**Background**

We run self-service sweet machines in cinemas, arcades and shopping centres. Our sites have counters but no staff to make cotton candy. We need a countertop cotton candy vending robot that takes an order, spins the candy in full view and hands it over on a paper stick.

**Goals**

- A 20 g serving in four colours, up to 200 mm across, within two minutes.
- At least 70 servings between refills.
- One attendant refills sugar and water and empties waste through one locked face.
- Whatever touches molten sugar comes out from above with one hand key.
- Customers can't reach moving or hot parts.

**Constraints**

- Volume: 300 machines a year.
- Cost aim: 2,000 dollars for parts and assembly.
- Space with everything shut: 650 mm along the counter, 500 mm deep, 1,300 mm high.
- Mass: 35 kg, for two people to lift.
- Supply: 220 V, 1,200 W in use, by a standard C13 lead.
- Sticks: our stock paper stick, 10 mm thick and 230 mm long. Customers load it with a push of up to 20 N. Stick and candy weigh up to 50 g.
- We specify an 8 inch touchscreen computer (160 x 128 mm visible) and a contactless reader (44 x 74 mm face).
- Indoor use, with sticky dust and daily wiping.
- IEC 60335-2-75 for vending machines, and food-contact rules for everything on the sugar's way.

The maker is a mid-sized builder of vending equipment. It has machining, sheet metal, welding, coating and assembly of its own, and regular suppliers for castings, mouldings, rubber, printed parts, formed plastics, springs, circuit boards and catalogue drives.

The designer's answer:

**What one serving asks for**

Twenty grams in two minutes leaves about 45 s for feeding, because heating, hand-over and rinsing share the rest. That is 0.44 g/s. At roughly 400 J/g to warm and melt sugar, the melt takes 180 W. Heating the head is the larger job: about 0.4 kg of aluminium through 165 K is 0.4 x 900 x 165 = 59 kJ, or 62 s at 950 W, the most that the generator may draw.

**Two axes hold the stick**

The stick must turn in the floss, rise as the candy grows, and end upright near the customer. A bought four-axis arm does this but would take much of the cost aim. A slide would need about 260 mm of travel, a lift and a twirl, with open guides in sugar dust. I choose tilt and twirl, with crossing axes.

The tilt axis lies 43 mm over the deck and 264 mm from the head. The stick's tip is 56 + 63 - 35 + 230 = 314 mm out. With the candy's middle 240 mm out, an angle of 14 degrees lifts a 200 mm candy clear of the deck. At 70 degrees its side is 474 - 82 + 100 = 492 mm along the machine, 32 mm short of the shut door. At 80 degrees it would touch, so only a bare stick goes to that stop.

The tilting link, about 0.6 kg with its centre less than 60 mm out, needs at most 0.35 N m; 50 g at the tip adds 0.15. A 0.42 N m stepper at half torque, through a 10:1 gearbox at 90%, gives 1.9 N m. The customer's 20 N push runs along the stick through the tilt axis, so it adds no tilt torque. The twirl stepper drives the socket directly: it has 0.09 N m, and bringing 50 g of candy to 400 rpm in half a second takes about 0.02.

Two milled 6061 brackets carry the tilt bearings. Dowels between cheeks and motor plate carry the torque. Soft O-rings in the socket grip the stick.

**Heat without brushes**

A resistance heater in the head would draw 950 / 220 = 4.3 A through brushes at 4,000 rpm, with their dust under food. Induction needs no contact, and leaves no wires on a head that comes off for washing. A fixed coil lies 5 mm under a ferritic 430 ring screwed to the aluminium cup.

At the 48 mm rim, 4,000 rpm (419 rad/s) gives 0.048 x 419² = 8,400 m/s², about 860 g. The melt leaves by 24 slots, 3 mm wide and 0.3 mm deep. An 11 mm PPS spacer slows the cup's heat on its way to the spindle's flange: at 100 K it passes about 3 W, though the screws and the spigot inside the cup bypass it.

**A hollow spindle, so a belt**

Sugar dropped from above would share its space with stick and floss. It comes from below instead, blown up a fixed 7 mm tube inside the spindle. A motor directly underneath would block that tube, so the 125 W motor stands 150 mm aside and drives by a 1:1 toothed belt. With an inertia near 0.0006 kg m², its 0.29 N m reaches speed in 0.0006 x 419 / 0.29 = 0.9 s, before drag.

Two 6003 bearings run in one turned housing. Three M4 screws hold cover, cup and spacer. The unit stands on four rubber mounts.

**Air up, water down**

The 120 mm fan makes the cabinet a plenum, and its air lifts the threads. It enters the basin through a 124 mm hoop, roofed by the coil cover's 146 mm brim so that drips fall outside. The hoop stands 15 mm high, so the floor round it holds π/4 x (220² - 127²) x 15 = 380 ml. The spigot, at 9 mm bore, is the narrowest place in the drain, so a blockage backs up where a level switch sees it. At this volume the round 304 basin suits spinning, which needs a mandrel but no press tools.

**Four colours, no weighing**

Each colour has a blown PP canister for 400 g, a quarter-turn cock and an auger. One turn moves about 0.59 cm³, or 0.47 g; at 60 rpm, 20 g takes 43 s. Weighing each dose would add a load cell and its calibration. The cost aim rules that out, so doses are timed.

**Where mass and tools go**

The cabinet is mostly 1.2 mm steel, laser cut, folded and powder coated. Each extra 0.3 mm adds 2.4 kg/m². Deck and rear panel are screwed on, not welded, so they are aluminium, 2 mm and 1.2 mm thick; in 1.5 mm and 1 mm steel they would weigh 4.6 - 2.0 = 2.6 kg more. The deck keeps 70 x 2³ / (200 x 1.5³) = 83% of the steel one's stiffness, and the rear panel carries nothing. The hood is 3 mm acrylic at 3.6 kg/m², where 4 mm glass would weigh 10. Its roof curves in one direction only, so a sheet drapes over a simple form. Its door is a flat 5 mm pane.

The cost aim limits moulds to the canister and the four rounded ABS covers of the arm, with 2.2 to 3 mm walls and 1 degree of draft. Apart from two circuit boards, the other made parts come from sheet, bar, plate or tube.

**What stops when a door opens**

Contacts on both doors lie in series. They cut the heater's relay, the head driver's enable and the steppers' step inputs without software. A 150 N magnet lock can't be released while the head turns. The head has two heat limits: an infrared thermometer aimed at its anodised wall, and a probe under the cup that sugar can't blind.

**Wires and hoses**

Seven wires leave the arm through the 8 mm bore of its far stub. The service door's wires cross its hinge in a braided loop, and its earth wire crosses separately. Mains filter, 24 V supply, generator and coil guard sit in an earthed aluminium pan at the rear. The drain hose falls all the way to the waste bottle.

**Building and servicing**

The cabinet is welded and coated first. Dosers, pumps and bottles go on the floor, then the head unit on its rails, then the electrics from behind. The arm is built, bolted to the deck and lowered with it. Canisters, service door, basin, cup with cover, and hood follow. Canisters and bottles come out through the service door; mains units unscrew from the rear.

**Check against the brief**

- *Serving in two minutes:* to be tested. Feeding takes 43 s and warming a cold head at least 62 s, so lid, hand-over and rinse have under 120 - 43 - 62 = 15 s. The steel ring and the generator's losses shorten that, so a lighter cup or faster augers have to be worked out.
- *Four colours, 200 mm candy:* met for space, with 32 mm to the door at hand-over.
- *70 servings:* met for sugar only if the colours sell evenly: 1,600 / 20 = 80 in all, but 20 of each colour. Would every serving in all four colours, 5 g of each, suit you? That makes 400 / 5 = 80. To be tested for water: the tank's dip tube can draw about 1.4 l, which over 70 servings is 20 ml each for rinse and mist.
- *One locked face for refills:* met, as canisters, water tank and waste bottle all come out through the service door.
- *Head out from above with one key:* missed in part. Cover, cup and blades come out with three screws, but the tips of spindle, rinse jacket and sugar tube, which stand in the sugar's way inside the cup, stay and are wiped in place. They must become end pieces that the same key frees; how these seal has to be worked out.
- *Moving parts out of reach:* missed. Lock and contacts guard them, but a pull of over 150 N forces the hood door open, and the head then takes about a second to brake. Bolt locks at both free corners must replace the magnet, as the thin pane would otherwise bend open at the upper one; what pull they and the pane withstand has to be tested. *Hot parts:* missed. The head has no guard and is still hot when the hood opens. A driven lid must lock over the basin before the hood can open, which costs seconds and mass. Only the attendant may release it, once the head is cool, to take the cup out.
- *Size:* met, about 553 x 453 x 1,163 mm with pull, switch, button and screw heads, within 650 x 500 x 1,300. That leaves 650 - 553 = 97 mm for the lead's plug and bend. The open hood door needs a further 360 mm beside the machine.
- *35 kg:* missed; my estimate is 35.8 kg, to be weighed. With deck and rear panel in steel it would be 38.4 kg. Floor, end walls and service door must become aluminium too: 2 mm for 1.2 mm steel saves 9.4 - 5.4 = 4 kg/m², and they have about 1 m². That leaves 35 - 31.8 = 3.2 kg for lid and locks. But the head rails and other steel parts welded to the walls must then change as well, and the hinges' 7 mm barrels leave only 5 - 3.5 = 1.5 mm for the door's sheet. Both have to be worked out; the whole is then to be weighed.
- *220 V and C13 lead:* met; the C14 inlet is rated 10 A, and 1,200 / 220 = 5.5 A. *1,200 W:* to be tested. With 1,000 W in the coil, head motor, fan and screen would bring the load to about 1,140 W, and generator, motor and supply lose more than the 60 W left. So the generator is set to draw 950 W at most, and arm and dosers wait for the warm-up. That leaves 1,200 - 950 = 250 W for the 139 W of motor, fan and screen with their losses, but lengthens the warm-up from 59 to at least 62 s.
- *Stick, 20 N push, 50 g:* stick size met, with a 10.3 mm bore, and drive torque met, with 0.35 + 0.15 = 0.5 N m of 1.9; grip to be tested.
- *Screen and reader:* met, with windows of 160 x 128 and 44 x 74 mm.
- *Dust and wiping:* to be tested.
- *Standard and food contact:* the standard is missed while customers can reach the hot or turning head, so lid and bolt locks come first; the rest is to be tested. There is no emergency button, which the risk assessment must settle.
- *Cost:* not costed; parts and assembly must be priced for 300 a year, against the 2,000 dollars, before release. Two axes, timed doses, open-loop steppers and few moulds serve it.

Other trade-offs: a sideways shove of 10 N at the tip is 3.1 N m, over the tilt drive's peak of 3, and can make it lose steps, so the arm must then home again. The open-loop drive can't notice this, so a check at the home sensor on each pass must be programmed. The head unit rocks at an estimated 47 Hz and passes through that on its way to 67 Hz. There the mounts still pass on 1 / ((67 / 47)² - 1) = 97% of the unbalance force, so softer ones, and their swing during run-up, have to be worked out. Each cock's leading O-ring crosses the sugar way as it is fitted, so that edge is rounded by hand before the plug goes in.

I have yet to draw lid, bolt locks, end pieces, softer mounts, a lighter cup or faster augers, and the lighter floor, walls and service door into the model that follows; they hold up its release.

design.py (build123d, millimetres) builds the pieces and their assembly, and ends with product, the parts list, where each made piece names the folder of its shop programs. Its other words: bodies: what moves as one, the first standing still; joins: how the copies of a body hold; joints: a tree, each at 0 in the pose drawn; stops: copies that meet at the end of a range; couples: gears, screws, belts and cables; order: each copy with the way it comes from, and how far; show: about six seconds of the product at work; slings: cloth or cord fast to two bodies; yearly: how many are made in a year; spec: the ratings, loads, sizes and flows of such a product; drives: what moves each axis; tools: tool points with their payload; harnesses: wires and cables with their ends, holds and runs, cut to length. Part 1 of 5:

FILE: design.py
"""Countertop cotton candy robot: a tilt-and-twirl arm over an induction-heated spinning head, under a clear hood."""
import math

from build123d import *


UP, DOWN, LEFT, RIGHT, FRONT, BACK = (0, 0, 1), (0, 0, -1), (-1, 0, 0), (1, 0, 0), (0, -1, 0), (0, 1, 0)
CUT = Mode.SUBTRACT


def ring(circle, count, z=0, start=0):
    """Points spaced evenly on a pitch circle about z."""
    return [Vector(circle / 2, 0, z).rotate(Axis.Z, start + 360 * k / count) for k in range(count)]


def square(pitch, z=0):
    return [(x * pitch / 2, y * pitch / 2, z) for x in (-1, 1) for y in (-1, 1)]


def on(point, z=UP, x=None):
    return Location(Plane(origin=point, x_dir=x, z_dir=z))


def spot(place, *point):
    """Where a point of a placed piece lies."""
    return (place * Pos(Vector(*point))).position


def way(place, direction=UP):
    return spot(place, direction) - place.position


def stepped(start, *lengths, edge=0.5, bore=False):
    """A turned outline [(diameter, z), ...] from lengths (diameter, end), with its proud corners chamfered."""
    cut, points = (2 * edge if bore else -2 * edge), []
    for k, (d, end) in enumerate(lengths):
        low, high = (not 0 <= n < len(lengths) or (lengths[n][0] - d) / cut > 0.99 for n in (k - 1, k + 1))
        points += [(d + cut, start), (d, start + edge)] if low else [(d, start)]
        points += [(d, end - edge), (d + cut, end)] if high else [(d, end)]
        start = end
    return [p for k, p in enumerate(points) if k == 0 or math.dist(p, points[k - 1]) > 0.02]


# Threads and their holes
G14 = 13.16  # G1/4 hose port
PITCH = {3: 0.5, 4: 0.7, 5: 0.8, 6: 1, 8: 1.25, G14: 1.337}
CORE = {3: 2.5, 4: 3.3, 5: 4.2, G14: 11.8}
CLEAR = {3: 3.4, 4: 4.5, 5: 5.5, 6: 6.6, 8: 8.5}
CLINCH = {3: 4.2, 4: 5.4}  # holes for self-clinching nuts
STANDOFF = {3: 4.2, 4: 7.1}  # holes for self-clinching standoffs
THREAD = {3: 8, 4: 11, 5: 12}  # depth of blind threads
SINK = {3: 6.8, 4: 9.1}  # countersinks for ISO 10642

# Cabinet: its sheets share one origin, on the counter under the middle of the intake end
LENGTH, HALF, BASE, DECK, CORNER = 535, 195, 20, 565, 35
WALL, DECK_T, DOOR_T, REAR_T, PANEL_T = 1.2, 2, 1.2, 1.2, 1  # sheet thicknesses; deck and rear panel are aluminium
FLOOR, UNDER, EDGE = BASE + WALL, DECK - DECK_T, HALF - 2 * WALL
LIP, JAMB, LEDGE, LEDGE_HALF = 25, 35, 20, 135  # flanges round the openings and under the deck
DOOR_Y, PANEL_DEEP = -210, 13
DOOR_IN = DOOR_Y + DOOR_T
REAR_POST = 16
REAR_Y = HALF - WALL + REAR_POST + REAR_T
FEET = [(x, y, BASE) for x in (32, 468) for y in (-182, 182)]
DECK_STUDS = [(x, y, DECK) for x in (12, LENGTH - 12) for y in (-115, 115)]
REAR_POSTS = [(x, HALF - WALL, z) for x in (14, LENGTH - 14) for z in (90, 545)]
HANDLE_Z, HANDLE, HANDLE_CUT = 512, (144, 44), (136, 36)
HANDLES = [on((0, 0, HANDLE_Z), LEFT, FRONT), on((LENGTH, 0, HANDLE_Z), RIGHT, BACK)]
INTAKE_Z, GRILLE, INTAKE = 382, (108, 160), (96, 132)
GRILLE_AT = on((0, 0, INTAKE_Z), LEFT, FRONT)
GRILLE_HOLE, GRILLE_PITCH, GRILLE_SCREWS = 4.5, 6, [(0, -74, 0), (0, 74, 0)]
FAN, FAN_T, FAN_PITCH, FAN_BORE, FAN_GUARD_T = 120, 25, 105, 115.6, 1.6  # 120 mm fan
FILTER = (124, 136, 9)  # washable pad
FILTER_RING, FILTER_BAR, FILTER_BARS = 46, 3, 6  # the spider that keeps the pad off the rotor
FAN_FRAME_AT = on((WALL, 0, INTAKE_Z), RIGHT, UP)
FAN_AT = FAN_FRAME_AT * Pos(0, 0, FILTER[2] + PANEL_T)
INLET_AT, INLET_PLATE, INLET_T = on((0, -132, 402), LEFT, FRONT), (66, 73), 1.5
INLET_CUT = (27.5, 47.5)  # IEC C14 inlet with switch and fuse
INLET_SCREWS = [(x, y, 0) for x in (-26, 26) for y in (-30, 30)]
BOOT, BOOT_WALL, BOOT_EXIT = (-10, -72), 1.5, (12, -59)  # the boot over the inlet's tabs: its ends; its wires' hole and where that lies
LOCK_AT, LOCK_HEAD, LOCK_CAM = on((106, DOOR_Y, 292), FRONT, LEFT), (33, 45), 45
LOCK_HOLE, LOCK_FLATS, CAM_T, CAM_WASHER_T = 19.2, 16.2, 4, 1.6  # 19 mm cam lock
LOCK_GRIP = WALL - HALF - DOOR_Y
KEEPER = (70, 180, 280)  # the tongue of the frame that the cam turns behind
PAD, PAD_AT = 20, on((45, -HALF, LOCK_AT.position.Z), FRONT, RIGHT)  # a foam cube that the shut door squeezes by 30%
STAY_ENDS, STAY_SAG, STAY_EYES = [on((100, DOOR_IN, 551), BACK), on((380, -HALF, 551), FRONT)], 176, (1, 4)  # taut with the door at 100 degrees
STILE, STILE_T = (LENGTH - 32, LENGTH - 3, 228, 550), 2  # doubles the jamb behind the hinges
GUSSET_LAP = 24  # on the shell's flanges, each side of its round corner
HINGES = [Pos(LENGTH - 5, DOOR_Y + 5, z) for z in (268, 510)]
HINGE_SCREWS, HINGE_STUDS = [(-20, 10, z) for z in (-12, 12)], [(-42, DOOR_T - 5, z) for z in (-13, 13)]
REED_AT = on((32, -HALF, 410), FRONT)  # service door contact, at the lock edge
FOAM_INSET, FOAM_W = 2.5, 6  # strips in door and rear panel, which leave the fan's air only the way up through the basin
TRAY_T, BOX_T, BOX_DEEP = 1.5, 1.2, 68  # electronics tray and mains box
SERRATED_T, LUG_T = 0.5, 0.8  # the washers that bite through the paint, and the ring lugs on them
EARTHS = {  # earth stud: the copy it is pressed into, its place, that sheet's thickness, its number of lugs
    "inlet": ("End wall-1", on((0, -132, 320), RIGHT), WALL, 2), "box": ("Mains box-1", on((72, HALF - BOX_DEEP, 415), BACK), BOX_T, 2),
    "low wall": ("Shell-1", on((LENGTH, -95, 245), LEFT), WALL, 1), "door": ("Service door-1", on((465, DOOR_Y, 228), BACK), DOOR_T, 1),
    "high wall": ("Shell-1", on((LENGTH, -50, 470), LEFT), WALL, 2), "deck": ("Deck-1", on((498, -62, DECK), DOWN), DECK_T, 1),
    "floor": ("Shell-1", on((270, 165, BASE)), WALL, 1), "rear": ("Rear panel-1", on((180, REAR_Y, 85), FRONT), REAR_T, 1)}

# Fascia
FASCIA = [(121, 202, 36), (LENGTH, 202, 32), (LENGTH, 614, 32), (356, 614, 26)]  # corners: x, z, radius
FASCIA_AT = on((0, DOOR_Y, 0), FRONT, RIGHT)
BACK_T, RIM_T, RIM_W, RIM_SHOWS, RIM_ROUND, FACE_T = 2, 25, 14, 6, 3, 3
FASCIA_SCREWS = [(200, 209, 0), (470, 209, 0), (528, 300, 0), (528, 545, 0), (310.5, 520, 0), (202, 330, 0)]
SCREEN_XZ, SCREEN, READER_XZ, READER, BUTTON_XZ, BUTTON = (419, 425), (160, 128), (292, 367), (44, 74), (388, 533), 34
SCREEN_AT, READER_AT = (FASCIA_AT * Pos(*xz, BACK_T) for xz in (SCREEN_XZ, READER_XZ))
BUTTON_AT = FASCIA_AT * Pos(*BUTTON_XZ, BACK_T + RIM_T)
SCREEN_SCREWS, READER_SCREWS = square(75), [(0, -30, 0), (0, 30, 0)]  # VESA 75 on the screen
UNIT_SCREWS = [Vector(SCREEN_XZ) + p for p in SCREEN_SCREWS] + [Vector(READER_XZ) + p for p in READER_SCREWS]
PLUG_HOLE = 36  # behind screen, reader and button

# Hood
PANE, HOOD_X, HOOD_HALF = 3, 14, 192
HOOD_RISE, HOOD_R1, HOOD_TURN, HOOD_FLAT, HOOD_R2, ROOF_END, SIDE_END = 135, 600, 25, 46, 285, 524, 533
VENT, VENT_PITCH, VENT_COLUMNS, VENT_ROWS, VENT_FIRST, VENT_STEP = 5, 15, 24, 18, 30, 3  # the last two in degrees
CLIP_T, CLIP_L, CLIP_LEG, CLIP_HOLE, CLIP_PITCH = 2, 44, 28, 17, 22
CORNER_CLIP, CORNER_HOLES = (30, 46), (16, 36)
TAB, TAB_HOLE = (44, 20, 18), 11
RAIL_X, RAIL_DROP = 497, 20
HOOD_DOOR_X, HOOD_DOOR_T, PIVOT_Y, PIVOT_SEAT, PIVOT_W = 527, 5, -175, 12, 16
PIVOT_L, PIVOT_HEEL = 43, 11  # the pin stands this far in from the pane's edge, so that the open shoe clears the open service door's fascia
PIVOT_MIDDLE = PIVOT_L / 2 - PIVOT_HEEL
PIVOT_NOTCH, PRESSURE_PLATE = (37, 4), (1.5, 41, 31)  # the notch's reach and radius; the plate under each shoe's set screws
PIVOT_SCREWS, PIVOT_GRUBS = [(0, 5, 0), (0, 27, 0)], [(PIVOT_W / 2, y, 30) for y in (-1, 19)]
CATCH_AT, CATCH, STRIKE_T = Pos(HOOD_DOOR_X, 166, DECK), (19, 40, 24), 3
CATCH_X = -HOOD_DOOR_T / 2 - STRIKE_T - CATCH[0] / 2
CATCH_SCREWS = [(CATCH_X, y, 0) for y in (-14, 14)]


def earth_studs(copy):
    return [at.position for host, at, *_ in EARTHS.values() if host == copy]


def leaning(point, angle):
    """A place on the roof's inner face where it has turned by angle: z points into the hood, x down the roof."""
    return Pos(Vector(point)) * Rot(0, 90 + angle, 0)


def on_arc(centre, radius, angle):
    return centre + Vector(-radius, 0, 0).rotate(Axis.Y, angle)


HOOD_C1 = Vector(HOOD_X + HOOD_R1, 0, DECK + HOOD_RISE)
HOOD_SLOPE = Vector(UP).rotate(Axis.Y, HOOD_TURN)
HOOD_C2 = on_arc(HOOD_C1, HOOD_R1 - HOOD_R2, HOOD_TURN) + HOOD_SLOPE * HOOD_FLAT
CEILING = HOOD_C2.Z + HOOD_R2 - PANE
CLIP_LINES = [leaning(on_arc(HOOD_C1, HOOD_R1 - PANE, HOOD_TURN) + HOOD_SLOPE * HOOD_FLAT / 2, HOOD_TURN), leaning((372, 0, CEILING), 90)]
CLIPS = [line * Rot(0, 0, turn) * Pos(0, -HOOD_HALF, 0) for line in CLIP_LINES for turn in (0, 180)]
CORNER_CLIPS = [Pos(HOOD_X + PANE, -HOOD_HALF, DECK), Pos(HOOD_X + PANE, HOOD_HALF, DECK) * Rot(0, 0, -90)]
TABS = [Pos(x, 0, DECK) * Rot(0, 0, turn) * Pos(0, -HOOD_HALF, 0) for x, turn in ((268, 0), (478, 0), (478, 180))]
PIVOTS = [Pos(HOOD_DOOR_X, PIVOT_Y, DECK), Pos(HOOD_DOOR_X, PIVOT_Y, CEILING - CLIP_T) * Rot(0, 180, 0)]
RAIL_TOP_SCREWS = [on((512, y, CEILING)) for y in (-120, 0, 120)]
BUFFER, BUFFER_AT = (15, 25), on((RAIL_X + CLIP_T, CATCH_AT.position.Y, CEILING - 13), RIGHT)  # backs the shut door's free corner
RAIL_END_SCREWS = [on((513, side * HOOD_HALF, CEILING - 13), (0, side, 0)) for side in (-1, 1)]
ROOF_SCREWS = ([at * on((x * CLIP_PITCH / 2, CLIP_HOLE, 0), DOWN) for at in CLIPS for x in (-1, 1)] + RAIL_TOP_SCREWS
               + [on((HOOD_X + PANE, side * (HOOD_HALF - CLIP_HOLE), DECK + z), LEFT) for side in (-1, 1) for z in CORNER_HOLES])
CLIP_SCREWS = [at * on((x * CLIP_PITCH / 2, 0, CLIP_HOLE), FRONT) for at in CLIPS for x in (-1, 1)]
SIDE_SCREWS = ([at * on((0, 0, TAB_HOLE), FRONT) for at in TABS]
               + [on((HOOD_X + PANE + CLIP_HOLE, side * HOOD_HALF, DECK + z), (0, side, 0)) for side in (-1, 1) for z in CORNER_HOLES])
HOOD_FEET = [spot(at, CLIP_HOLE, CLIP_HOLE, 0) for at in CORNER_CLIPS] + [spot(at, 0, TAB_HOLE + 2, 0) for at in TABS]

# Basin and head
HEAD_X, HEAD_TOP, HEAD_D = 210, 540, 96
BASIN, BASIN_WALL, BASIN_FLANGE, SPUN_T, SPUN_R = 236, 52, 280, 0.8, 3
WELL, BASIN_DEEP = 220, 110  # under its wall the basin steps in to a closed well
WELL_STEP = BASIN_DEEP - BASIN_WALL
WELL_TOP = WELL_STEP - (BASIN - WELL) / 2
BASIN_HOLE, GUTTER = 124, (1.5, 15)  # the air comes up through a hoop, roofed by the coil cover; round it the floor holds 380 ml
BASIN_TUBE, DRAIN_WALL, DRAIN_L, DRAIN_AT = 12, 1.5, 15, (-100, 0, 0)  # the spigot is the narrowest place in the drain
FUNNEL, FUNNEL_SPOUT, FUNNEL_HOLE, CUFF_T = (40, 20), (10, 22), 14, 1.5  # a cuff seals the funnel to the spigot, so a stopped drain backs up into the gutter
FLOOD_ON, FLOOD_THREAD, FLOOD_HOLE, FLOOD_L = Pos(-30, -84), 12, 12.3, 14  # a level switch stops the water pump and the sales when the gutter is half full
NOZZLE_TUBE, NOZZLE = (7, 1), (50, 20, 35, 16)  # diameter, wall; straight, radius, angle, straight
NOZZLE_ON, NOZZLE_TAIL = Rot(0, 0, 45) * Pos(0, -94), 26  # it stands in the gutter, outside the coil cover's brim, and aims past the blades at the floss
RING_D, RING_T, RING_ROUND, RING_SCREWS = 296, 5, 2, ring(266, 6, start=30)
COVER_T, RECESS, RECESS_DEEP, RECESSES = 5, 7.5, 4, ring(32, 6)
CUP_SCREWS, COVER_VENTS, COVER_VENT = RECESSES[::2], RECESSES[1::2], 6  # three recesses take the head's screws, three let the feed air out
CUP_H, CUP_FLOOR, CUP_MOUTH, CUP_RECESS, SPIGOT, SPIGOT_L = 22, 7, 73, (58, 1), 20, 21
OUTLETS, OUTLET_W, OUTLET_DEEP = 24, 3, 0.3
# Spacer, cup and cover centre on the spindle's spigot, and the target on the cup's lip: these fits leave about 7 g mm of unbalance
CUP_LIP, CUP_RELIEF = (62, 2), (22, 3)
CUP_OUTSIDE = stepped(-CUP_LIP[1], (CUP_LIP[0] - 0.1, 0), (HEAD_D, CUP_H), edge=0.3)  # the lip's play closes as the cup warms
CUP_INSIDE = stepped(-CUP_LIP[1], CUP_RECESS, CUP_RELIEF, (SPIGOT, CUP_FLOOR), bore=True) + [(CUP_MOUTH - 7, CUP_FLOOR), (CUP_MOUTH, CUP_H)]
HUB_D, HUB_L, CHANNEL = 44, CUP_H - CUP_FLOOR - 0.05, (14, 14.5)  # the cover is sprung onto the cup's rim before its hub bottoms
COVER_OUTSIDE = stepped(-HUB_L, (HUB_D, 0), (HEAD_D, COVER_T), edge=0.3)
COVER_INSIDE = stepped(-HUB_L, (SPIGOT, 4.5 - HUB_L), (CHANNEL[0], 7 - HUB_L), edge=0.3, bore=True)
TARGET_T, TARGET_SCREWS, BLADES, BLADE_R, BLADE_L, BLADE_SLANT = 1.5, ring(80, 12, start=15), 3, (56, 68), 11, 35
BREAK_T = 11
BREAK_OUTSIDE, BREAK_INSIDE = stepped(0, (40, BREAK_T)), stepped(0, (SPIGOT + 0.05, BREAK_T), bore=True)
CUP_Z = HEAD_TOP - COVER_T - CUP_H
SPINDLE_Z = CUP_Z + CUP_RECESS[1] - BREAK_T
B6003, B6902, B6802 = (17, 35, 10, 22.8), (15, 28, 7, 19.2), (15, 24, 5, 17.9)  # bore, outside, width, over the inner ring
SPINDLE_L, SPINDLE_FLANGE, SPINDLE_NECK, SPINDLE_BORE, SPINDLE_FLAT, SPINDLE_FLAT_L = 100, 8, 15, 12, 8, 21
SPINDLE_OUTSIDE = stepped(-SPINDLE_L, (B6003[0] + 0.01, -SPINDLE_NECK), (22, -SPINDLE_FLANGE), (40, 0), (SPIGOT - 0.03, SPIGOT_L))
FEED_SEAL, SEAL_GRIP, BUSH_L = (16, 4), 0.09, 10  # a lip seal and two bushes in the spindle run on the rinse jacket
SEAL_Z = SPIGOT_L - FEED_SEAL[1]
SPINDLE_INSIDE = stepped(-SPINDLE_L, (SPINDLE_BORE, SEAL_Z), (FEED_SEAL[0], SPIGOT_L), edge=0.3, bore=True)
SLEEVE_L, WAVE_H = 34, 1.7
SLEEVE_OUTSIDE, SLEEVE_INSIDE = stepped(0, (22, SLEEVE_L), edge=0.3), stepped(0, (17.2, SLEEVE_L), edge=0.3, bore=True)
CLIP_GROOVE = (16.2, -SPINDLE_NECK - 2 * B6003[2] - SLEEVE_L - 1.1, 1.1)  # DIN 471 17: diameter, start, width
SEAT_H, SEAT_D, SEAT_PILOT, SEAT_SCREWS, FORMER_SCREWS, FORMER_THREAD = 58, 64, 42, ring(53, 4, start=45), ring(51, 3, start=30), 10
SEAT_FLOOR = SEAT_H - 2 * B6003[2] - SLEEVE_L - WAVE_H
SEAT_OUTSIDE = stepped(-3, (SEAT_PILOT - 0.3, 0), (SEAT_D - 0.2, SEAT_H))
SEAT_INSIDE = stepped(-3, (28, SEAT_FLOOR), (B6003[1], SEAT_H), bore=True)
CAP_T, CAP_BORE, CAP_SLOT = 2, 30, 23  # the bearing cap slides in over the spindle's neck
FORMER_FLOOR, FERRITE, FERRITE_R, COIL = 6, (18, 12, 4), 38.5, (96, 60, 6.5)
FORMER_D, FORMER_BORE, FORMER_SKIRT = 102, 43, 4  # the former lifts off over the spindle's flange
FORMER_H, FORMER_GROOVE = FORMER_FLOOR + FERRITE[2] + COIL[2], (99, 2.5, 2.65)
FORMER_OUTSIDE = stepped(-FORMER_SKIRT, (FORMER_D, FORMER_H))
FORMER_INSIDE = stepped(-FORMER_SKIRT, (SEAT_D, 0), (FORMER_BORE, FORMER_FLOOR), (COIL[0] + 1, FORMER_H), bore=True)
HAT_T, HAT_BRIM, HAT_DROP, HAT_COLLAR = 2, 146, 6.5, (55, 3.5)  # the coil cover: its brim sheds water outside the hoop, its collar stands up inside the cup's recess, with room to rise when hot
HAT_D, HAT_TOP = FORMER_D + 2 * HAT_T, FORMER_H + HAT_T
HAT_OUTSIDE = [(HAT_BRIM, -HAT_DROP), (HAT_BRIM, HAT_T - HAT_DROP), (HAT_D, 1 + HAT_T), (HAT_D, HAT_TOP - 1), (HAT_D - 2, HAT_TOP),
               (HAT_COLLAR[0], HAT_TOP), (HAT_COLLAR[0], HAT_TOP + HAT_COLLAR[1])]
HAT_INSIDE = [(HAT_BRIM - 3, -HAT_DROP), (FORMER_D + 0.4, 1), (FORMER_D + 0.4, FORMER_H), *stepped(FORMER_H, (HAT_COLLAR[0] - 2 * HAT_T, HAT_TOP + HAT_COLLAR[1]), bore=True)]
COIL_LEADS, PROBE_AT, LEAD_HOLE = [(-5, 40, 0), (5, 40, 0)], (35, 20, 0), 5  # the coil's bedding silicone seals the holes
LIMIT_ON, LIMIT_R, LIMIT_SHEATH, PROBE_TAIL, LIMIT_GROOVE = Rot(0, 0, -30) * Pos(40, 0), 23, 1, 12, (4, 4)  # the limit probe stands in a groove under the cup, where no sugar gets
CARRIER_T, CARRIER_HALF, MOUNT_D, MOUNT_H, MOUNT_STUD = 4, 48, 15, 15, 10  # the unit rocks on its mounts at about 47 Hz, and runs at 67
CARRIER_AT = Pos(HEAD_X, 0, SPINDLE_Z - SPINDLE_NECK - SEAT_H)
FORMER_AT = CARRIER_AT * Pos(0, 0, SEAT_H + CAP_T)
BEAM_Y, BEAM, BEAM_T = 94, (26, 18), 1.5
BEAM_Z = CARRIER_AT.position.Z - CARRIER_T - MOUNT_H
MOUNT_X = (-70, 190)
MOUNTS = [(x, y, 0) for x in MOUNT_X for y in (-BEAM_Y, BEAM_Y)]
BELT_PITCH, BELT_TEETH, PULLEY_TEETH, PULLEY_DROP = 3, 140, 40, 6
CENTRES = (BELT_TEETH - PULLEY_TEETH) * BELT_PITCH / 2
HEAD_MOTOR_AT, HEAD_MOTOR_SCREWS = CARRIER_AT * on((CENTRES, 0, 0), DOWN, RIGHT), square(47.14)  # NEMA 23 face
PULLEYS = [CARRIER_AT * on((x, 0, -PULLEY_DROP), DOWN, RIGHT) for x in (0, CENTRES)]
STIRRUP, STIRRUP_T, STIRRUP_SCREWS = (CENTRES + 60, 62, 37), 1.5, [(x, y, 0) for x in (0, 110) for y in (-40, 40)]
TUBE, TUBE_WALL, FEED_L, FEED_FOOT = 7, 0.5, 188, -31.8  # the dry sugar tube runs from the hose fitting's face to 4 above the jacket's mouth
JACKET, JACKET_BORE, JACKET_L, JACKET_FOOT = 10, 8, 160, -8  # the rinse water rises between jacket and sugar tube
JACKET_D, JACKET_LEAD = JACKET - 0.04, (9, 1.5)  # as ground, under its chrome; the lead-in for bushes and seal
JACKET_OUTSIDE = [(JACKET_LEAD[0], 0), (JACKET_D, JACKET_LEAD[1]), (JACKET_D, JACKET_L - JACKET_LEAD[1]), (JACKET_LEAD[0], JACKET_L)]
GLAND_BOSS, PORT_DEEP, WATER_FLOOR = (16, 8), 10, -17
FEED_BODY, FEED_GLAND_L, FEED_FLANGE, FEED_MOUNTS = 22, 40, (48, 4), [(0, y, 0) for y in (-18, 18)]  # the feed gland hangs on rubber, so its tubes follow the spindle
FEED_GLAND_OUTSIDE = stepped(-FEED_GLAND_L, (FEED_BODY, -FEED_FLANGE[1]), (FEED_FLANGE[0], 0), GLAND_BOSS)
JACKET_SEAT = stepped(JACKET_FOOT - 1, (JACKET_BORE, JACKET_FOOT), (JACKET, GLAND_BOSS[1]), edge=0.3, bore=True)[1:]
RINSE_PORT, RINSE_FLAT = Vector(9.5, 0, -14), 16
CARRIER_EARTH = (190, -62, 0)
FEED_GLAND_AT = CARRIER_AT * Pos(0, 0, -CARRIER_T - STIRRUP[2] - MOUNT_H)
EYE_AT, EYE_Z, EYE_STUDS = Pos(69, 0, UNDER), 524, [(0, y, 0) for y in (-19, 19)]  # infrared thermometer
SIGHT_WALL, SIGHT_L, SIGHT_AT = 1, 25, Vector(-BASIN / 2 - 2.5, 0, EYE_Z - DECK - SPUN_T + BASIN_DEEP)  # it looks down a tube that the cabinet's air blows clear
CUP_FILM_UM, CUP_EMISSIVITY = 25, 0.85  # it reads the anodised wall of the cup; its emissivity is trimmed at the works against a contact probe

# Arm: in its own frame x runs along the stick, and y along the tilt axis toward the door
TILT_X, TILT_Z, TILT, TILT_RANGE = 474, 608, 45, (-10, 80)
HAND_OVER = 70  # the arm offers the candy here, clear of the shut door; only a bare stick goes on to the stop
ARM = Pos(TILT_X, 0, TILT_Z) * Rot(0, TILT, 0) * Rot(0, 0, 180)
ARM_HALF, ARM_HEEL, SKIN, SEAM, DRAFT = 28, 27, 2.2, 0.1, 1
ARM_OUTLINE = [(75, -ARM_HEEL, 30), (115, -16, 4), (136, 51, 5), (9, 51, 9)]  # corners: x, z, radius
STICK, STICK_L, SOCKET_DEEP = 10, 230, 35
HOUSING_X, HOUSING_Y, HOUSING_H, HOUSING_R = (-52, 46), (32, 143), 68, (40, 5)
HOUSING_SCREW, LEAN = sum(HOUSING_Y) / 2, math.tan(math.radians(DRAFT))
HOUSING_TABS = [Pos(TILT_X + HOUSING_X[1] - SKIN - (TAB[2] - 1) * LEAN, side * HOUSING_SCREW, DECK) * Rot(0, 0, 90) for side in (-1, 1)]
HOUSING_FEET = [spot(at, 0, TAB_HOLE + 2, 0) for at in HOUSING_TABS]
AXIS_H = TILT_Z - DECK
CHEEK_Y, CHEEK_T, STUB_PILOT, STUB_FLANGE, STUB_NECK, STUB_BORE, STUB_GRUB = 22, 3, 14, 32, 18, 8, 7.5
STUB_SCREWS, COVER_SCREWS = ring(25, 3, start=30), [(95, -9), (26, -12)]
STUBS = [ARM * on((0, side * (CHEEK_Y + CHEEK_T), 0), (0, side, 0), (-side, 0, 0)) for side in (1, -1)]
JOURNAL, IDLE_L, STUB_FLATS = B6902[0] - 0.02, 43, 12  # the bearings slide on by hand
STUB_LENGTHS = [(STUB_PILOT - 0.03, 0), (STUB_FLANGE, 3), (STUB_NECK, 16)]
DRIVE_STUB, IDLE_STUB = stepped(-3, *STUB_LENGTHS, (JOURNAL, 24)), stepped(-3, *STUB_LENGTHS, (JOURNAL, IDLE_L))
TRUNNION, TRUNNION_TOP, TRUNNION_Y, TRUNNION_SEAT, TRUNNION_FEET = (46, 18), 21.5, 36, 12, [(x, -AXIS_H, 9) for x in (-15, 15)]
TRUNNION_BORE = B6902[1] - 0.02  # N7
TRUNNION_OUTLINE = [(side * TRUNNION[0] / 2, *corner) for side, corner in ((-1, (-AXIS_H, 1)), (1, (-AXIS_H, 1)), (1, (TRUNNION_TOP, 9)), (-1, (TRUNNION_TOP, 9)))]
TRUNNIONS = [on((TILT_X, side * TRUNNION_Y, TILT_Z), (0, side, 0), (-side, 0, 0)) for side in (-1, 1)]
NEMA17, NEMA14, NEMA_PILOT, NEMA17_HEADS = square(31), square(26), 22, (6, 6)  # NEMA 17 and NEMA 14 faces
TILT_MOTOR_AT = TRUNNIONS[0] * Pos(0, 0, TRUNNION[1]) * Rot(0, 180, 0)
DISC_T, DISC_HUB, FINGER = 6, 24, (34, 12)
DISC_AT = STUBS[1] * Pos(0, 0, IDLE_L - DISC_T)
STOP_R, STOP_PIN, STOP_SLEEVE = 30, (6, 24), (10, 14)  # at the top of the range the index disc's finger lands on a sleeved pin under the axis
STOP_HOLE = (0, -STOP_R, TRUNNION[1])
FINGER_TURN = 270 - TILT_RANGE[1] - math.degrees(math.asin((FINGER[1] + STOP_SLEEVE[0]) / 2 / STOP_R))
HOME_AT, HOME_SCREWS = Pos(TILT_X + 14, 65, DECK), [(-12, y, 0) for y in (-4.5, 8)]  # the finger darkens it from 59 degrees up, so it tells which way home lies
DECK_UNITS = [(HOME_AT, HOME_SCREWS), (PIVOTS[0], PIVOT_SCREWS), (CATCH_AT, CATCH_SCREWS)]
TWIRL_X, PLATE, PLATE_SCREWS, PLATE_THREAD = 56, (2 * CHEEK_Y, 38, 10), (-6, 6), 6.5
CHEEK_SCREWS = [(TWIRL_X + PLATE[2] / 2, y) for y in PLATE_SCREWS]
DOWEL, DOWEL_DRILL, DOWEL_PLAY, PLATE_DOWELS = (3, 8), (2.8, 5.6), 0.03, (-14.5, 14.5)  # two dowels a side line the stubs up and carry the tilt torque
CHEEK_DOWELS = [(TWIRL_X + PLATE[2] / 2, y) for y in PLATE_DOWELS]
DOWEL_SLOT = (4, DOWEL[0] + DOWEL_PLAY)  # the second dowel stands in a slot that points at the first
TWIRL_AT = ARM * on((TWIRL_X, 0, 0), RIGHT, FRONT)
NOSE_FLANGE, NOSE_SEAT, NOSE_END, SOCKET_GRUB, SOCKET_END, SOCKET_SHAFT, SOCKET_MOUTH = 14, 30, 52, 18, 63, 5, 13
NOSE_D, KEY_HOLE = 29, 4.5
NOSE_OUTSIDE = stepped(7, (NEMA_PILOT, PLATE[2]), (43, NOSE_FLANGE), (NOSE_D, NOSE_END), edge=0.3)
NOSE_INSIDE = stepped(7, (19, NOSE_SEAT), (B6802[1], NOSE_END), edge=0.3, bore=True)
SOCKET_OUTSIDE = stepped(10, (B6802[0] + 0.01, 35), (17.5, 42), (B6802[0] + 0.01, SOCKET_END), edge=0.3)
SOCKET_BORE, GRIP_GROOVES = STICK + 0.3, [(12.7, z, 2) for z in (49, 56)]  # diameter, start, width; soft rings, squeezed by 10%, take a stick with about 7 N
NOSE_SLOPE = Vector(ARM_OUTLINE[2][0] - ARM_OUTLINE[1][0], 0, ARM_OUTLINE[2][1] - ARM_OUTLINE[1][1]).normalized()
SENSOR_ON = on(Vector(ARM_OUTLINE[1][0], 0, ARM_OUTLINE[1][1]) + NOSE_SLOPE * 32, NOSE_SLOPE.rotate(Axis.Y, 90), BACK)
SENSOR_SCREWS, SENSOR_DEEP = [(x, 19, 0) for x in (-10, 10)], SKIN + 12 * LEAN
GROMMETS, BUMPER_AT = [(TILT_X, -126, DECK), (TILT_X, 116, DECK)], (412, 0, DECK)  # the unpowered arm rests on the bumper, its stick 4 mm over the head

# After each serving the rinse valve sends the pump's water up the rinse jacket into the hot, spinning head, while the blower keeps steam out of the sugar tube.
# Between servings the pump tops the atomiser up until its float switch closes, for 10 s at most.
# Sugar, air and water
DOSER, DOSER_AXIS, DOSER_PITCH = (50, 38, 70), 16, 62
AUGER_BORE, BORE_DEEP, INLET_Z, INLET_D, OUTLET_Z, OUTLET_D, SPOUT, SPOUT_DEEP = 16, 60, 32, 15, 55, 9, 30, 11
SPOUT_SEAT, SPOUT_GROOVE, AUGER_SEAL = SPOUT + 0.6, (34.1, 3.5, 3.2), (13.5, 18.5, 2)  # O-ring grooves: diameter, start, width
DOSER_TOP = DOSER[1] - DOSER_AXIS
DOSER_SCREWS, DOSER_PLATE_SCREWS = [(x, DOSER_TOP, 40) for x in (-20, 20)], [(x, 15, 0) for x in (-18, 18)]
DOSER_PLATE_T, GEAR_OFFSET = 3, 7
GEAR_BOSS, PILOT_L, BORE_STOCK, BORE_RUNOUT = 12, 3, 0.5, 1  # a ring on the gear motor's boss centres it in the auger's reamed bore
PILOT_OUTSIDE, PILOT_INSIDE = stepped(0, (AUGER_BORE - 0.04, PILOT_L), edge=0.3), stepped(0, (GEAR_BOSS + 0.04, PILOT_L), edge=0.3, bore=True)
GEAR_SCREWS = [p - Vector(0, GEAR_OFFSET) for p in ring(31, 3, start=30)]  # 37 mm gear motor
AUGER_OUTSIDE = stepped(3.5, (AUGER_BORE - 0.4, 58.8), edge=0.3)  # 0.47 g a turn: 20 g in 43 s
AUGER_ROOT, AUGER_LEAD, AUGER_GROOVE, AUGER_RELIEF, AUGER_GRUB, AUGER_SHAFT = 8.6, 6, 4.15, (23, 30), 12, (6, 16)
AUGER_START, FLIGHT_ENDS, FLIGHT_CUT, FLIGHT_FLAT = 24.3, (28.5, 60.3), 6, 4.1  # the flight's thin ends are milled off
MANIFOLD, MANIFOLD_AT = (3 * DOSER_PITCH + DOSER[0], DOSER[2], 24), Pos(213, -95, FLOOR)
DOSER_X = [(k - 1.5) * DOSER_PITCH for k in range(4)]
MANIFOLD_SCREWS, MANIFOLD_THREAD, SEAL_SEAT = [(x, -25, 0) for x in (-DOSER_PITCH, DOSER_PITCH)], 14, (13, 1.2)
DOSERS = [MANIFOLD_AT * on((x, 0, MANIFOLD[2] + DOSER_AXIS), FRONT, RIGHT) for x in DOSER_X]
PORTS = [on((side * MANIFOLD[0] / 2, -OUTLET_Z, MANIFOLD[2] / 2), (side, 0, 0)) for side in (-1, 1)]
CANISTER, CANISTER_R, CANISTER_WALL, NECK = (58, 76, 208), 14, 1.5, 44  # 0.6 litres each, for 400 g of sugar
NECK_BEAD = [(0, 6), (1.6, 5), (1.6, 4), (0, 1.5)]  # more diameter, depth under the mouth
CANISTER_TURN = math.degrees(math.atan2(CANISTER[0] - 2 * CANISTER_R, CANISTER[1] - 2 * CANISTER_R))  # parted across its corners
GATE_D, GATE_H, GATE_SPIGOT, GATE_SEAT, GATE_WAY = 44, 52, 16, 42, 12  # a plug cock on each canister: a quarter turn shuts it
GATE_OUTSIDE = stepped(0, (SPOUT, GATE_SPIGOT), (GATE_D, GATE_H), edge=1)
GATE_INSIDE = stepped(0, (GATE_WAY, GATE_SEAT), (SPOUT + 0.1, GATE_H), bore=True)
COCK_D, COCK_AT, COCK_HEAD, COCK_WING = 20, on((0, 0, 29), FRONT, RIGHT), (28, 15), (8, 12)
COCK_OUTSIDE = stepped(-GATE_D / 2 - 4, (COCK_D - 0.1, GATE_D / 2), (COCK_HEAD[0], GATE_D / 2 + COCK_HEAD[1]))
COCK_GROOVES, COCK_CLIP = [(17.5, z, 2) for z in (-14, 12)], (19, -GATE_D / 2 - 1.4, 1.3)  # O-rings; DIN 471 20
COCK_LEAD = (4.5, 15, 2)  # lead-in for the O-rings, ISO 3601-2: depth, angle, radius into the bore
GATES = [Pos(spot(at, 0, DOSER_TOP - SPOUT_DEEP, INLET_Z)) for at in DOSERS]
COCKS, CANISTERS = [at * COCK_AT for at in GATES], [at * Pos(0, 0, GATE_SEAT) for at in GATES]
RACK, RACK_FRONT, RACK_AT = (270, 96, 165), -10, MANIFOLD_AT * Pos(0, -INLET_Z, 0)
RACK_SCREWS = [(side * (RACK[0] / 2 + 9), 10, 0) for side in (-1, 1)]
LID_T, BAR_T, BAR, BAR_LAP = 1.2, 1.5, (53, 14), 30  # a channel over the caps holds caps and canisters down against the air line
BAR_TOP = CANISTERS[0].position.Z + CANISTER[2] + LID_T + BAR_T - FLOOR
BAR_SCREWS = [on((side * RACK[0] / 2, 0, RACK[2] - 16), (side, 0, 0)) for side in (-1, 1)]
BOTTLE, CRADLE, CRADLE_SCREWS = (100, 170), (104, 40), [(x, 0, 0) for x in (-22, 22)]
CRADLES = [Pos(447, y, FLOOR) for y in (-118, -8)]  # both bottles come out through the service door, uncoupled and unplugged at their caps
BOTTLE_CAP, FLOAT_PLUG, STEM_WALL, STEM_L, COUPLING_L = 20, (17.5, 0, 8), 1.5, 12, 32
TANK_WAY, DRAIN_WAY = 6, 9.5  # bores of the bottles' coupling stems
BOTTLE_TOPS = [at * Pos(0, 0, PANEL_T + BOTTLE[1] + BOTTLE_CAP) for at in CRADLES]
BLOWER_AT, BLOWER_SCREWS = Pos(70, 55, FLOOR), [(x, y, 0) for x, y in ((-37, -25), (37, 25))]
WATER_PUMP_AT, AIR_PUMP_AT, ATOMISER_AT = Pos(362, 30, FLOOR), Pos(180, 60, FLOOR), Pos(275, 60, FLOOR)
PUMP_SCREWS = [(0, y, 0) for y in (-42, 42)]
ATOMISER_FLOAT = (0, 12, 0)
VALVES = [ATOMISER_AT * Pos(x, 12, 60) for x in (-18, 18)] + [FEED_GLAND_AT * on(RINSE_PORT, RIGHT, BACK)]
RINSE_VALVE_AT, RINSE_SCREWS = Pos(432, 76, FLOOR), [(x, 0, 0) for x in (-29, 29)]
RINSE_TAILS = {"pump": (-14, -5, 52), "mist": (0, 5, 52), "head": (14, -5, 52)}
FLOOR_NUTS = {"manifold": [spot(MANIFOLD_AT, p) for p in MANIFOLD_SCREWS], "rack": [spot(RACK_AT, p) for p in RACK_SCREWS],
              "cradles": [spot(at, p) for at in CRADLES for p in CRADLE_SCREWS],
              "pumps": [spot(BLOWER_AT, p) for p in BLOWER_SCREWS] + [spot(at, p) for at in (WATER_PUMP_AT, AIR_PUMP_AT, ATOMISER_AT) for p in PUMP_SCREWS]
              + [spot(RINSE_VALVE_AT, p) for p in RINSE_SCREWS]}

# Electronics tray, seen from the door
TRAY_AT, TRAY = on((0, HALF, 0), FRONT, RIGHT), (9, LENGTH - 9, 110, 532)
TRAY_SCREWS = [(x, y, 0) for x in (14, LENGTH - 14) for y in (160, 505)]
HEAD_DRIVER_ON, STEP_DRIVERS_ON, CONTROLLER_ON = Pos(338, 485), [Pos(448, 420), Pos(448, 475)], Pos(395, 245)
TERMINAL_PITCH, TERMINAL_AT = 9.5, (99, 17)
PLUGS = {"JST XH 2": (7.3, 5.7, 5), "JST XH 4": (12.3, 5.7, 5), "JST XH 5": (14.8, 5.7, 5), "JST VH 3": (11.9, 8.5, 7), "pluggable 5.08 2": (10.2, 15, 8),
         "pluggable 5.08 3": (15.3, 15, 8), "pluggable 3.81 4": (16, 11, 6), "pluggable 3.81 6": (23.6, 11, 6)}
GENERATOR_END = on((0, 70, 0), BACK, RIGHT)
GENERATOR_SOCKETS = [("JST VH 3", 28, -32, 8), ("pluggable 5.08 2", 4, -32, 8), ("JST XH 2", -22, -22, 8)]  # mains, coil, input
HEAD_DRIVER_SOCKETS = [("pluggable 5.08 3", 30, 16, 32), ("JST XH 5", 2, 16, 32), ("pluggable 5.08 2", -28, -16, 32), ("JST XH 4", 24, -18, 32)]  # phases, Halls, 24 V, signals
STEP_DRIVER_SOCKETS = [("pluggable 3.81 6", -22, 0, 44), ("pluggable 3.81 4", 26, 0, 44)]  # supply and signals, motor
SUPPLY_SCREWS = [(x, y, 0) for x in (-25, 25) for y in (-75, 75)]
EARS = {"filter": [(-33, 0, 0), (33, 0, 0)], "generator": [(x, y, 0) for x in (-40, 40) for y in (-77, 77)],
        "head driver": [(-52, 0, 0), (52, 0, 0)], "step driver": [(-44, 0, 0), (44, 0, 0)], "supply": [(x, y, 0) for x in (-25, 25) for y in (-114, 114)]}
TRAY_NUTS = [spot(HEAD_DRIVER_ON, p) for p in EARS["head driver"]] + [spot(at, p) for at in STEP_DRIVERS_ON for p in EARS["step driver"]]
BOARD_T, BOARD_POST, CONTROLLER, GUARD = 1.6, 8, (180, 120), (110, 76)
CONTROLLER_HOLES = [(x, y, 0) for x in (-85, 0, 85) for y in (-55, 55)]
GUARD_HOLES = [(x, y, 0) for x in (-50, 50) for y in (-33, 33)]
CONTROLLER_PLUGS = {**{f"J{k + 1}": (x, 45) for k, x in enumerate((-73, -57, -42, -27, -9, 13, 37, 64))},
                    "J9": (70, 0), "J10": (76, -40), "J11": (-66, -45), "J12": (-27, -45), "J13": (30, -45)}
GUARD_PLUGS = {"J1": (39, 22), "J2": (39, 0), "J3": (39, -22), "J4": (-35, -27), "J5": (-36, 28)}
CONTROLLER_POSTS = [spot(CONTROLLER_ON, p) for p in CONTROLLER_HOLES]

# Mains box, seen from the rear: a pan on the tray's front that holds all that carries mains
# With the rear panel and the box's cover off, each unit unscrews from behind and comes out through a window in the tray.
BOX, BOX_LIP, BOX_SCREW, WINDOW = (250, 390), 15, 8, (246, 386)
BOX_AT = on((152, HALF - BOX_DEEP + BOX_T, sum(TRAY[2:]) / 2), BACK, LEFT)
BOX_RIM = BOX_DEEP - BOX_T
BOX_STUDS, BOX_SCREWS = ([(x, side * (BOX[1] / 2 + BOX_SCREW), BOX_RIM) for x in (-reach, reach) for side in (-1, 1)] for reach in (110, 80))
MAINS_COVER = (258, 418, 8)
SUPPLY_ON, MAINS_FILTER_ON, GENERATOR_ON, GUARD_ON = Pos(55, -66), Pos(52, 149) * Rot(0, 0, -90), Pos(-62, -86), Pos(-62, 149)
SUPPLY_PLATE, SUPPLY_HEADS = (62, 240, 1.5), 9  # the supply is screwed to a plate; the heads of those screws stand in holes of the pan
SUPPLY_AT = BOX_AT * SUPPLY_ON * Pos(0, 0, SUPPLY_PLATE[2])
SUPPLY_NUTS = [spot(SUPPLY_ON, p) for p in EARS["supply"]]
BOX_NUTS = [spot(MAINS_FILTER_ON, p) for p in EARS["filter"]] + [spot(GENERATOR_ON, p) for p in EARS["generator"]]
GUARD_POSTS = [spot(GUARD_ON, p) for p in GUARD_HOLES]
BOX_GROMMETS = {name: on((side * BOX[0] / 2, y, z), (side, 0, 0)) for name, side, y, z in (
    ("earth", 1, 94, 22), ("mains", 1, 149, 18), ("heat", -1, 13, 22), ("coil", -1, 39, 34), ("24 V", -1, 67, 42), ("guard", -1, 119, 36), ("probe", -1, 176, 32))}
LOUVRE, LOUVRE_PITCH, LOUVRES, LOUVRE_ROWS, SIDE_LOUVRES = (40, 3), 8, 27, (-146, -96, 0), (-95, 20)  # slots that no finger enters


# Features, each added to the part being built
def block(x0, x1, y0, y1, z0, z1, mode=Mode.ADD):
    corner = (min(x0, x1), min(y0, y1), min(z0, z1))
    add(Solid.make_box(abs(x1 - x0), abs(y1 - y0), abs(z1 - z0), Plane(origin=corner, x_dir=RIGHT)), mode=mode)


def pad(length, width, z0, z1, radius=0, at=(0, 0), mode=Mode.ADD):
    """A centred rectangle with round corners, from z0 to z1."""
    with BuildSketch(Plane(origin=(*at, z0), x_dir=RIGHT)) as outline:
        RectangleRounded(length, width, radius) if radius else Rectangle(length, width)
    extrude(outline.sketch, z1 - z0, mode=mode)

def rods(d, points, along, length, mode=Mode.ADD):
    add([Solid.make_cylinder(d / 2, length, Plane(origin=p, z_dir=along)) for p in points], mode=mode)


def disc(d, z0, z1, mode=Mode.ADD):
    rods(d, [(0, 0, z0)], UP, z1 - z0, mode)


def holes(d, points, along=UP, reach=3.5):
    """Holes through the wall that lies within reach of each point."""
    rods(d, [Vector(p) - Vector(along) * reach for p in points], along, 2 * reach, CUT)


def rounded(corners, plane=Plane.XY):
    """A face through corners (u, v) or (u, v, radius)."""
    with BuildSketch(plane) as outline:
        area = sum(a[0] * b[1] - a[1] * b[0] for a, b in zip(corners, corners[1:] + corners[:1]))
        Polygon(*[c[:2] for c in (corners if area > 0 else corners[::-1])], align=None)
        for u, v, radius in (c for c in corners if len(c) == 3):
            fillet(outline.vertices().sort_by_distance((u, v, 0))[0], radius)
    return outline.sketch


def revolved(outside, inside=()):
    """The solid of revolution between two outlines [(diameter, z), ...] that both run upward."""
    inside = list(inside) or [(0, p[1]) for p in (outside[0], outside[-1]) if p[0]]
    return Solid.revolve(rounded([(d / 2, *rest) for d, *rest in [*outside, *inside[::-1]]], Plane.XZ).face(), 360, Axis.Z)


def turned(outside, inside=(), mode=Mode.ADD):
    add(revolved(outside, inside), mode=mode)


def sunk(outline, points, along):
    tool = revolved(outline)
    add([on(p, along) * tool for p in points], mode=CUT)


def drilled(d, points, along, depth):
    sunk([(d, 0), (d, depth), (0, depth + 0.3 * d)], points, along)


def pilot_depth(size, depth):
    return depth + 3 * PITCH[size]


def tapped(size, points, along, depth):
    """Blind threads, drilled three pitches deeper."""
    core, deep = CORE[size], pilot_depth(size, depth)
    sunk([(size, 0), (size, depth), (core, depth), (core, deep), (0, deep + 0.3 * core)], points, along)


def countersunk(size, points, along, depth, d=None):
    d = d or CLEAR[size]
    sunk([(SINK[size], 0), (d, (SINK[size] - d) / 2), (d, depth)], points, along)


def lifted(points, z):
    return [Vector(p) + Vector(0, 0, z) for p in points]


def flange(a, b, out, up, t, height=None, angle=90, radius=None, leg=None):
    """Bends sheet on from the edge a-b of a plate's outer face: it leaves along out and folds toward up.
    height is over the outside of a square flange; leg is the flat length after any other bend."""
    a, b, out, up = map(Vector, (a, b, out, up))
    radius = radius or t
    leg = height - radius - t if leg is None else leg
    at = lambda r, turn: a + up * (radius + t) + (out * math.sin(math.radians(turn)) - up * math.cos(math.radians(turn))) * r
    run = (out * math.cos(math.radians(angle)) + up * math.sin(math.radians(angle))) * leg
    tip = [at(radius + t, angle), at(radius + t, angle) + run, at(radius, angle) + run, at(radius, angle)]
    edges = [Edge.make_three_point_arc(at(r, 0), at(r, angle / 2), at(r, angle)) for r in (radius, radius + t)]
    edges += [Edge.make_line(p, q) for p, q in [(a, at(radius, 0)), *zip(tip, tip[1:])]]
    add(Solid.extrude(Face(Wire(edges)), b - a))


def hat(x0, x1, width, height, foot, t):
    """Two legs with feet on z = 0, bent down from the long edges of a web that lies at height."""
    for side in (-1, 1):
        y = side * (width / 2 - 2 * t)
        flange((x0, y, height), (x1, y, height), (0, side, 0), DOWN, t, height - 2 * t)
        y = side * (width / 2 - t)
        flange((x0, y, 2 * t), (x1, y, 2 * t), DOWN, (0, side, 0), t, foot + t)


# Cabinet
def make_shell():
    """Floor and arm-end wall in one sheet."""
    top, heel = UNDER - 2 * WALL, LENGTH - CORNER
    with BuildPart() as shell:
        block(0, heel, -EDGE, EDGE, BASE, FLOOR)
        flange((heel, -EDGE, BASE), (heel, EDGE, BASE), RIGHT, UP, WALL, top - BASE, radius=CORNER - WALL)
        for side in (-1, 1):
            flange((LIP + 1, side * EDGE, BASE), (heel - 3, side * EDGE, BASE), (0, side, 0), UP, WALL, LIP)
            flange((LENGTH, side * EDGE, BASE + CORNER + 3), (LENGTH, side * EDGE, top), (0, side, 0), LEFT, WALL, JAMB)
        flange((LENGTH, -LEDGE_HALF, top), (LENGTH, LEDGE_HALF, top), UP, LEFT, WALL, LEDGE)
        block(LENGTH - 2, LENGTH, -HANDLE_CUT[0] / 2, HANDLE_CUT[0] / 2, HANDLE_Z - HANDLE_CUT[1] / 2, HANDLE_Z + HANDLE_CUT[1] / 2, CUT)
        holes(CLEAR[8], FEET)
        holes(CLINCH[4], sum(FLOOR_NUTS.values(), []))
        holes(CLEAR[5], DECK_STUDS[2:])
        holes(STANDOFF[4], REAR_POSTS[2:], BACK)
        holes(CLINCH[4], [spot(TRAY_AT, p) for p in TRAY_SCREWS[2:]], BACK)
        holes(CLEAR[4], [spot(at, p) for at in HINGES for p in HINGE_SCREWS], BACK)
        holes(4, earth_studs("Shell-1")[:2], RIGHT)
        holes(4, earth_studs("Shell-1")[2:])
    return shell.part


def make_corner_gusset():
    """Carries the jamb's load round the shell's corner into the floor's flange."""
    outer, lap = CORNER - 2 * WALL - 0.1, GUSSET_LAP
    with BuildPart() as gusset:
        extrude(rounded([(-lap, -outer, 3), (outer, -outer, outer), (outer, lap, 3), (CORNER - JAMB, lap, 3), (-lap, LIP - CORNER, 3)]), WALL)
    return gusset.part


def make_hinge_stile():
    x0, x1, z0, z1 = STILE
    with BuildPart() as stile:
        block(x0, x1, WALL - HALF, WALL - HALF + STILE_T, z0, z1)
        fillet(stile.edges().filter_by(Axis.Y), 3)
        holes(CLEAR[4] + 0.5, [spot(at, p) for at in HINGES for p in HINGE_SCREWS], BACK)
    return stile.part


def make_end_wall():
    low, top, lock = FLOOR + 2 * WALL, UNDER - 2 * WALL, LOCK_AT.position.Z
    with BuildPart() as wall:
        block(0, WALL, -EDGE, EDGE, low, top)
        for side in (-1, 1):
            flange((0, side * EDGE, low), (0, side * EDGE, top), (0, side, 0), RIGHT, WALL, LIP)
        flange((0, -LEDGE_HALF, top), (0, LEDGE_HALF, top), UP, RIGHT, WALL, LEDGE)
        flange((0, 2 - EDGE, low), (0, EDGE - 2, low), DOWN, RIGHT, WALL, LEDGE)
        reach, tip, root = KEEPER
        extrude(rounded([(LIP, lock - root / 2), (reach, lock - tip / 2), (reach, lock + tip / 2), (LIP, lock + root / 2)], Plane.XZ.offset(HALF)), -WALL)
        flange((reach, WALL - HALF, lock - tip / 2), (reach, WALL - HALF, lock + tip / 2), RIGHT, FRONT, WALL, 10)
        with BuildSketch(Plane(HANDLES[0])):
            Rectangle(*HANDLE_CUT)
        with BuildSketch(Plane(GRILLE_AT)):
            Ellipse(INTAKE[0] / 2, INTAKE[1] / 2)
        with BuildSketch(Plane(INLET_AT)):
            RectangleRounded(INLET_CUT[0] + 8, INLET_CUT[1] + 6, 3)
        extrude(amount=-WALL, mode=CUT)
        holes(CLINCH[3], [spot(GRILLE_AT, p) for p in GRILLE_SCREWS] + [spot(INLET_AT, p) for p in INLET_SCREWS], RIGHT)
        holes(4, earth_studs("End wall-1"), RIGHT)
        holes(CLEAR[5], DECK_STUDS[:2])
        holes(STANDOFF[4], REAR_POSTS[:2], BACK)
        holes(CLEAR[8], [REED_AT.position], BACK)
        holes(CLINCH[4], [spot(TRAY_AT, p) for p in TRAY_SCREWS[:2]], BACK)
    return wall.part


def make_head_rail():
    """A channel from wall to wall, with a welding tab turned up at each end."""
    x0, x1, half = WALL + 2 * BEAM_T, LENGTH - WALL - 2 * BEAM_T, BEAM[0] / 2 - 2 * BEAM_T
    with BuildPart() as rail:
        block(x0, x1, -half, half, -BEAM_T, 0)
        for side in (-1, 1):
            flange((x0 + 8, side * half, 0), (x1 - 8, side * half, 0), (0, side, 0), DOWN, BEAM_T, BEAM[1])
        for x, out in ((x0, LEFT), (x1, RIGHT)):
            flange((x, -half, -BEAM_T), (x, half, -BEAM_T), out, UP, BEAM_T, 16)
        holes(CLEAR[4], [(HEAD_X + x, 0, 0) for x in MOUNT_X])
    return rail.part


def make_fan_frame():
    """Carries the fan. The filter pad stands on its lip, and is pulled out through the intake once the grille is off."""
    half, tall, high = FILTER[0] / 2 + 3, FILTER[1] / 2 - PANEL_T, FILTER[2] + PANEL_T
    with BuildPart() as frame:
        block(-tall, tall, 2 - half, half - 2, high - PANEL_T, high)
        hat(2 - tall, tall, 2 * half, high, 13, PANEL_T)
        flange((-tall, -40, high), (-tall, 40, high), LEFT, DOWN, PANEL_T, high - 1)
        with BuildSketch():
            Circle(FAN_BORE / 2)
            Circle(FILTER_RING / 2 + FILTER_BAR, mode=CUT)
            with PolarLocations(FAN_BORE / 4, FILTER_BARS):
                Rectangle(FAN_BORE / 2 + 2, FILTER_BAR, mode=CUT)
            Circle(FILTER_RING / 2)
        extrude(amount=high, mode=CUT)
        holes(CLINCH[4], square(FAN_PITCH, high), reach=2)
    return frame.part


def make_deck():
    half = HALF - 2 * DECK_T
    with BuildPart() as deck:
        block(0, LENGTH, -half, half, UNDER, DECK)
        for side in (-1, 1):
            flange((LIP + 2, side * half, DECK), (LENGTH - JAMB - 2, side * half, DECK), (0, side, 0), DOWN, DECK_T, LEDGE)
            block(0, LIP, side * half, side * HALF, UNDER, DECK)
            block(LENGTH - JAMB, LENGTH, side * half, side * HALF, UNDER, DECK)
        holes(BASIN + 2 * SPUN_R + 1, [(HEAD_X, 0, DECK)])
        holes(CLINCH[4], [Vector(HEAD_X, 0, DECK) + p for p in RING_SCREWS] + HOOD_FEET + HOUSING_FEET)
        holes(CLEAR[4], [STAY_ENDS[1].position], BACK)
        holes(4, DECK_STUDS + [spot(EYE_AT, p) for p in EYE_STUDS] + earth_studs("Deck-1"))
        holes(CLEAR[5], [spot(at, p) for at in TRUNNIONS for p in TRUNNION_FEET])
        holes(CLEAR[3], [spot(at, p) for at, points in DECK_UNITS for p in points])
        holes(16, [*GROMMETS, spot(CATCH_AT, CATCH_X, 0, 0)])
    return deck.part


def panel(face, inward, t):
    """The tray that door and rear panel share; a welded strip closes its round corner."""
    up = (0, inward, 0)
    x0, x1, z0, z1, cx, cz = 2 * t, LENGTH - 2 * t, BASE + 2 * t, DECK - 2 * t, LENGTH - CORNER, BASE + CORNER
    with BuildSketch(Plane.XZ.offset(-face)) as outline:
        Polygon((x0, z0), (cx, z0), (cx, cz), (x1, cz), (x1, z1), (x0, z1), align=None)
        with BuildLine():
            arc = CenterArc((cx, cz), CORNER - PANEL_T, -90, 90)
            Polyline(arc @ 1, (cx, cz), arc @ 0)
        make_face()
    extrude(outline.sketch, t, dir=up)
    flange((x0, face, z0), (x0, face, z1), LEFT, up, t, PANEL_DEEP)
    flange((x1, face, cz + 2), (x1, face, z1), RIGHT, up, t, PANEL_DEEP)
    flange((x0 + 1, face, z1), (x1 - 1, face, z1), UP, up, t, PANEL_DEEP)
    flange((x0 + 1, face, z0), (cx - 2, face, z0), DOWN, up, t, PANEL_DEEP)


def make_service_door():
    with BuildPart() as door:
        panel(DOOR_Y, 1, DOOR_T)
        with BuildSketch(Plane(LOCK_AT)):
            Circle(LOCK_HOLE / 2)
            Rectangle(LOCK_HOLE, LOCK_FLATS, mode=Mode.INTERSECT)
        extrude(amount=-DOOR_T, mode=CUT)
        holes(CLEAR[4], [spot(FASCIA_AT, p) for p in FASCIA_SCREWS + UNIT_SCREWS], BACK)
        holes(PLUG_HOLE, [spot(FASCIA_AT, p) for p in (SCREEN_XZ, READER_XZ, BUTTON_XZ)], BACK)
        holes(4, [spot(at, p) for at in HINGES for p in HINGE_STUDS] + [STAY_ENDS[0].position] + earth_studs("Service door-1"), BACK)
    return door.part


def make_rear_panel():
    with BuildPart() as rear:
        panel(REAR_Y, -1, REAR_T)
        holes(CLEAR[4] + 0.5, [(x, REAR_Y, z) for x, _, z in REAR_POSTS], BACK)
        holes(4, earth_studs("Rear panel-1"), BACK)
    return rear.part


def make_corner_strip():
    with BuildPart() as strip:
        block(-1.5, 0, 0, PANEL_DEEP, -CORNER, PANEL_T - CORNER)
        flange((0, 0, -CORNER), (0, PANEL_DEEP, -CORNER), RIGHT, UP, PANEL_T, radius=CORNER - PANEL_T, leg=1.5)
    return strip.part


def make_rear_strip():
    """The corner strip again, in the rear panel's aluminium."""
    return make_corner_strip()


def make_grille():
    grid = [((i + j % 2 / 2) * GRILLE_PITCH, j * GRILLE_PITCH * math.sin(math.pi / 3)) for i in range(-9, 9) for j in range(-13, 14)]
    with BuildPart() as grille:
        with BuildSketch():
            Ellipse(GRILLE[0] / 2, GRILLE[1] / 2)
            with Locations([(x, y) for x, y in grid if math.hypot(x / INTAKE[0], y / INTAKE[1]) < 0.485]):
                Circle(GRILLE_HOLE / 2, mode=CUT)
            with Locations(GRILLE_SCREWS):
                Circle(CLEAR[3] / 2, mode=CUT)
        extrude(amount=PANEL_T)
    return grille.part


def make_inlet_plate():
    with BuildPart() as plate:
        pad(*INLET_PLATE, 0, INLET_T, 2)
        pad(*INLET_CUT, 0, INLET_T, 1, mode=CUT)
        holes(CLEAR[3], INLET_SCREWS)
    return plate.part


def make_lock_cam():
    with BuildPart() as cam:
        pad(LOCK_CAM + 10, 20, -CAM_T, 0, 5, at=((LOCK_CAM - 10) / 2, 0))
        pad(7.2, 7.2, -CAM_T, 0, mode=CUT)
    return cam.part


def louvres(plane, middles, count=LOUVRES):
    """Rows of slots through the sheet that lies on a plane."""
    with BuildSketch(plane) as slots:
        with Locations(middles):
            with GridLocations(LOUVRE_PITCH, 0, count, 1):
                SlotOverall(*LOUVRE, rotation=90)
    extrude(slots.sketch, 2 * BOX_T, both=True, mode=CUT)
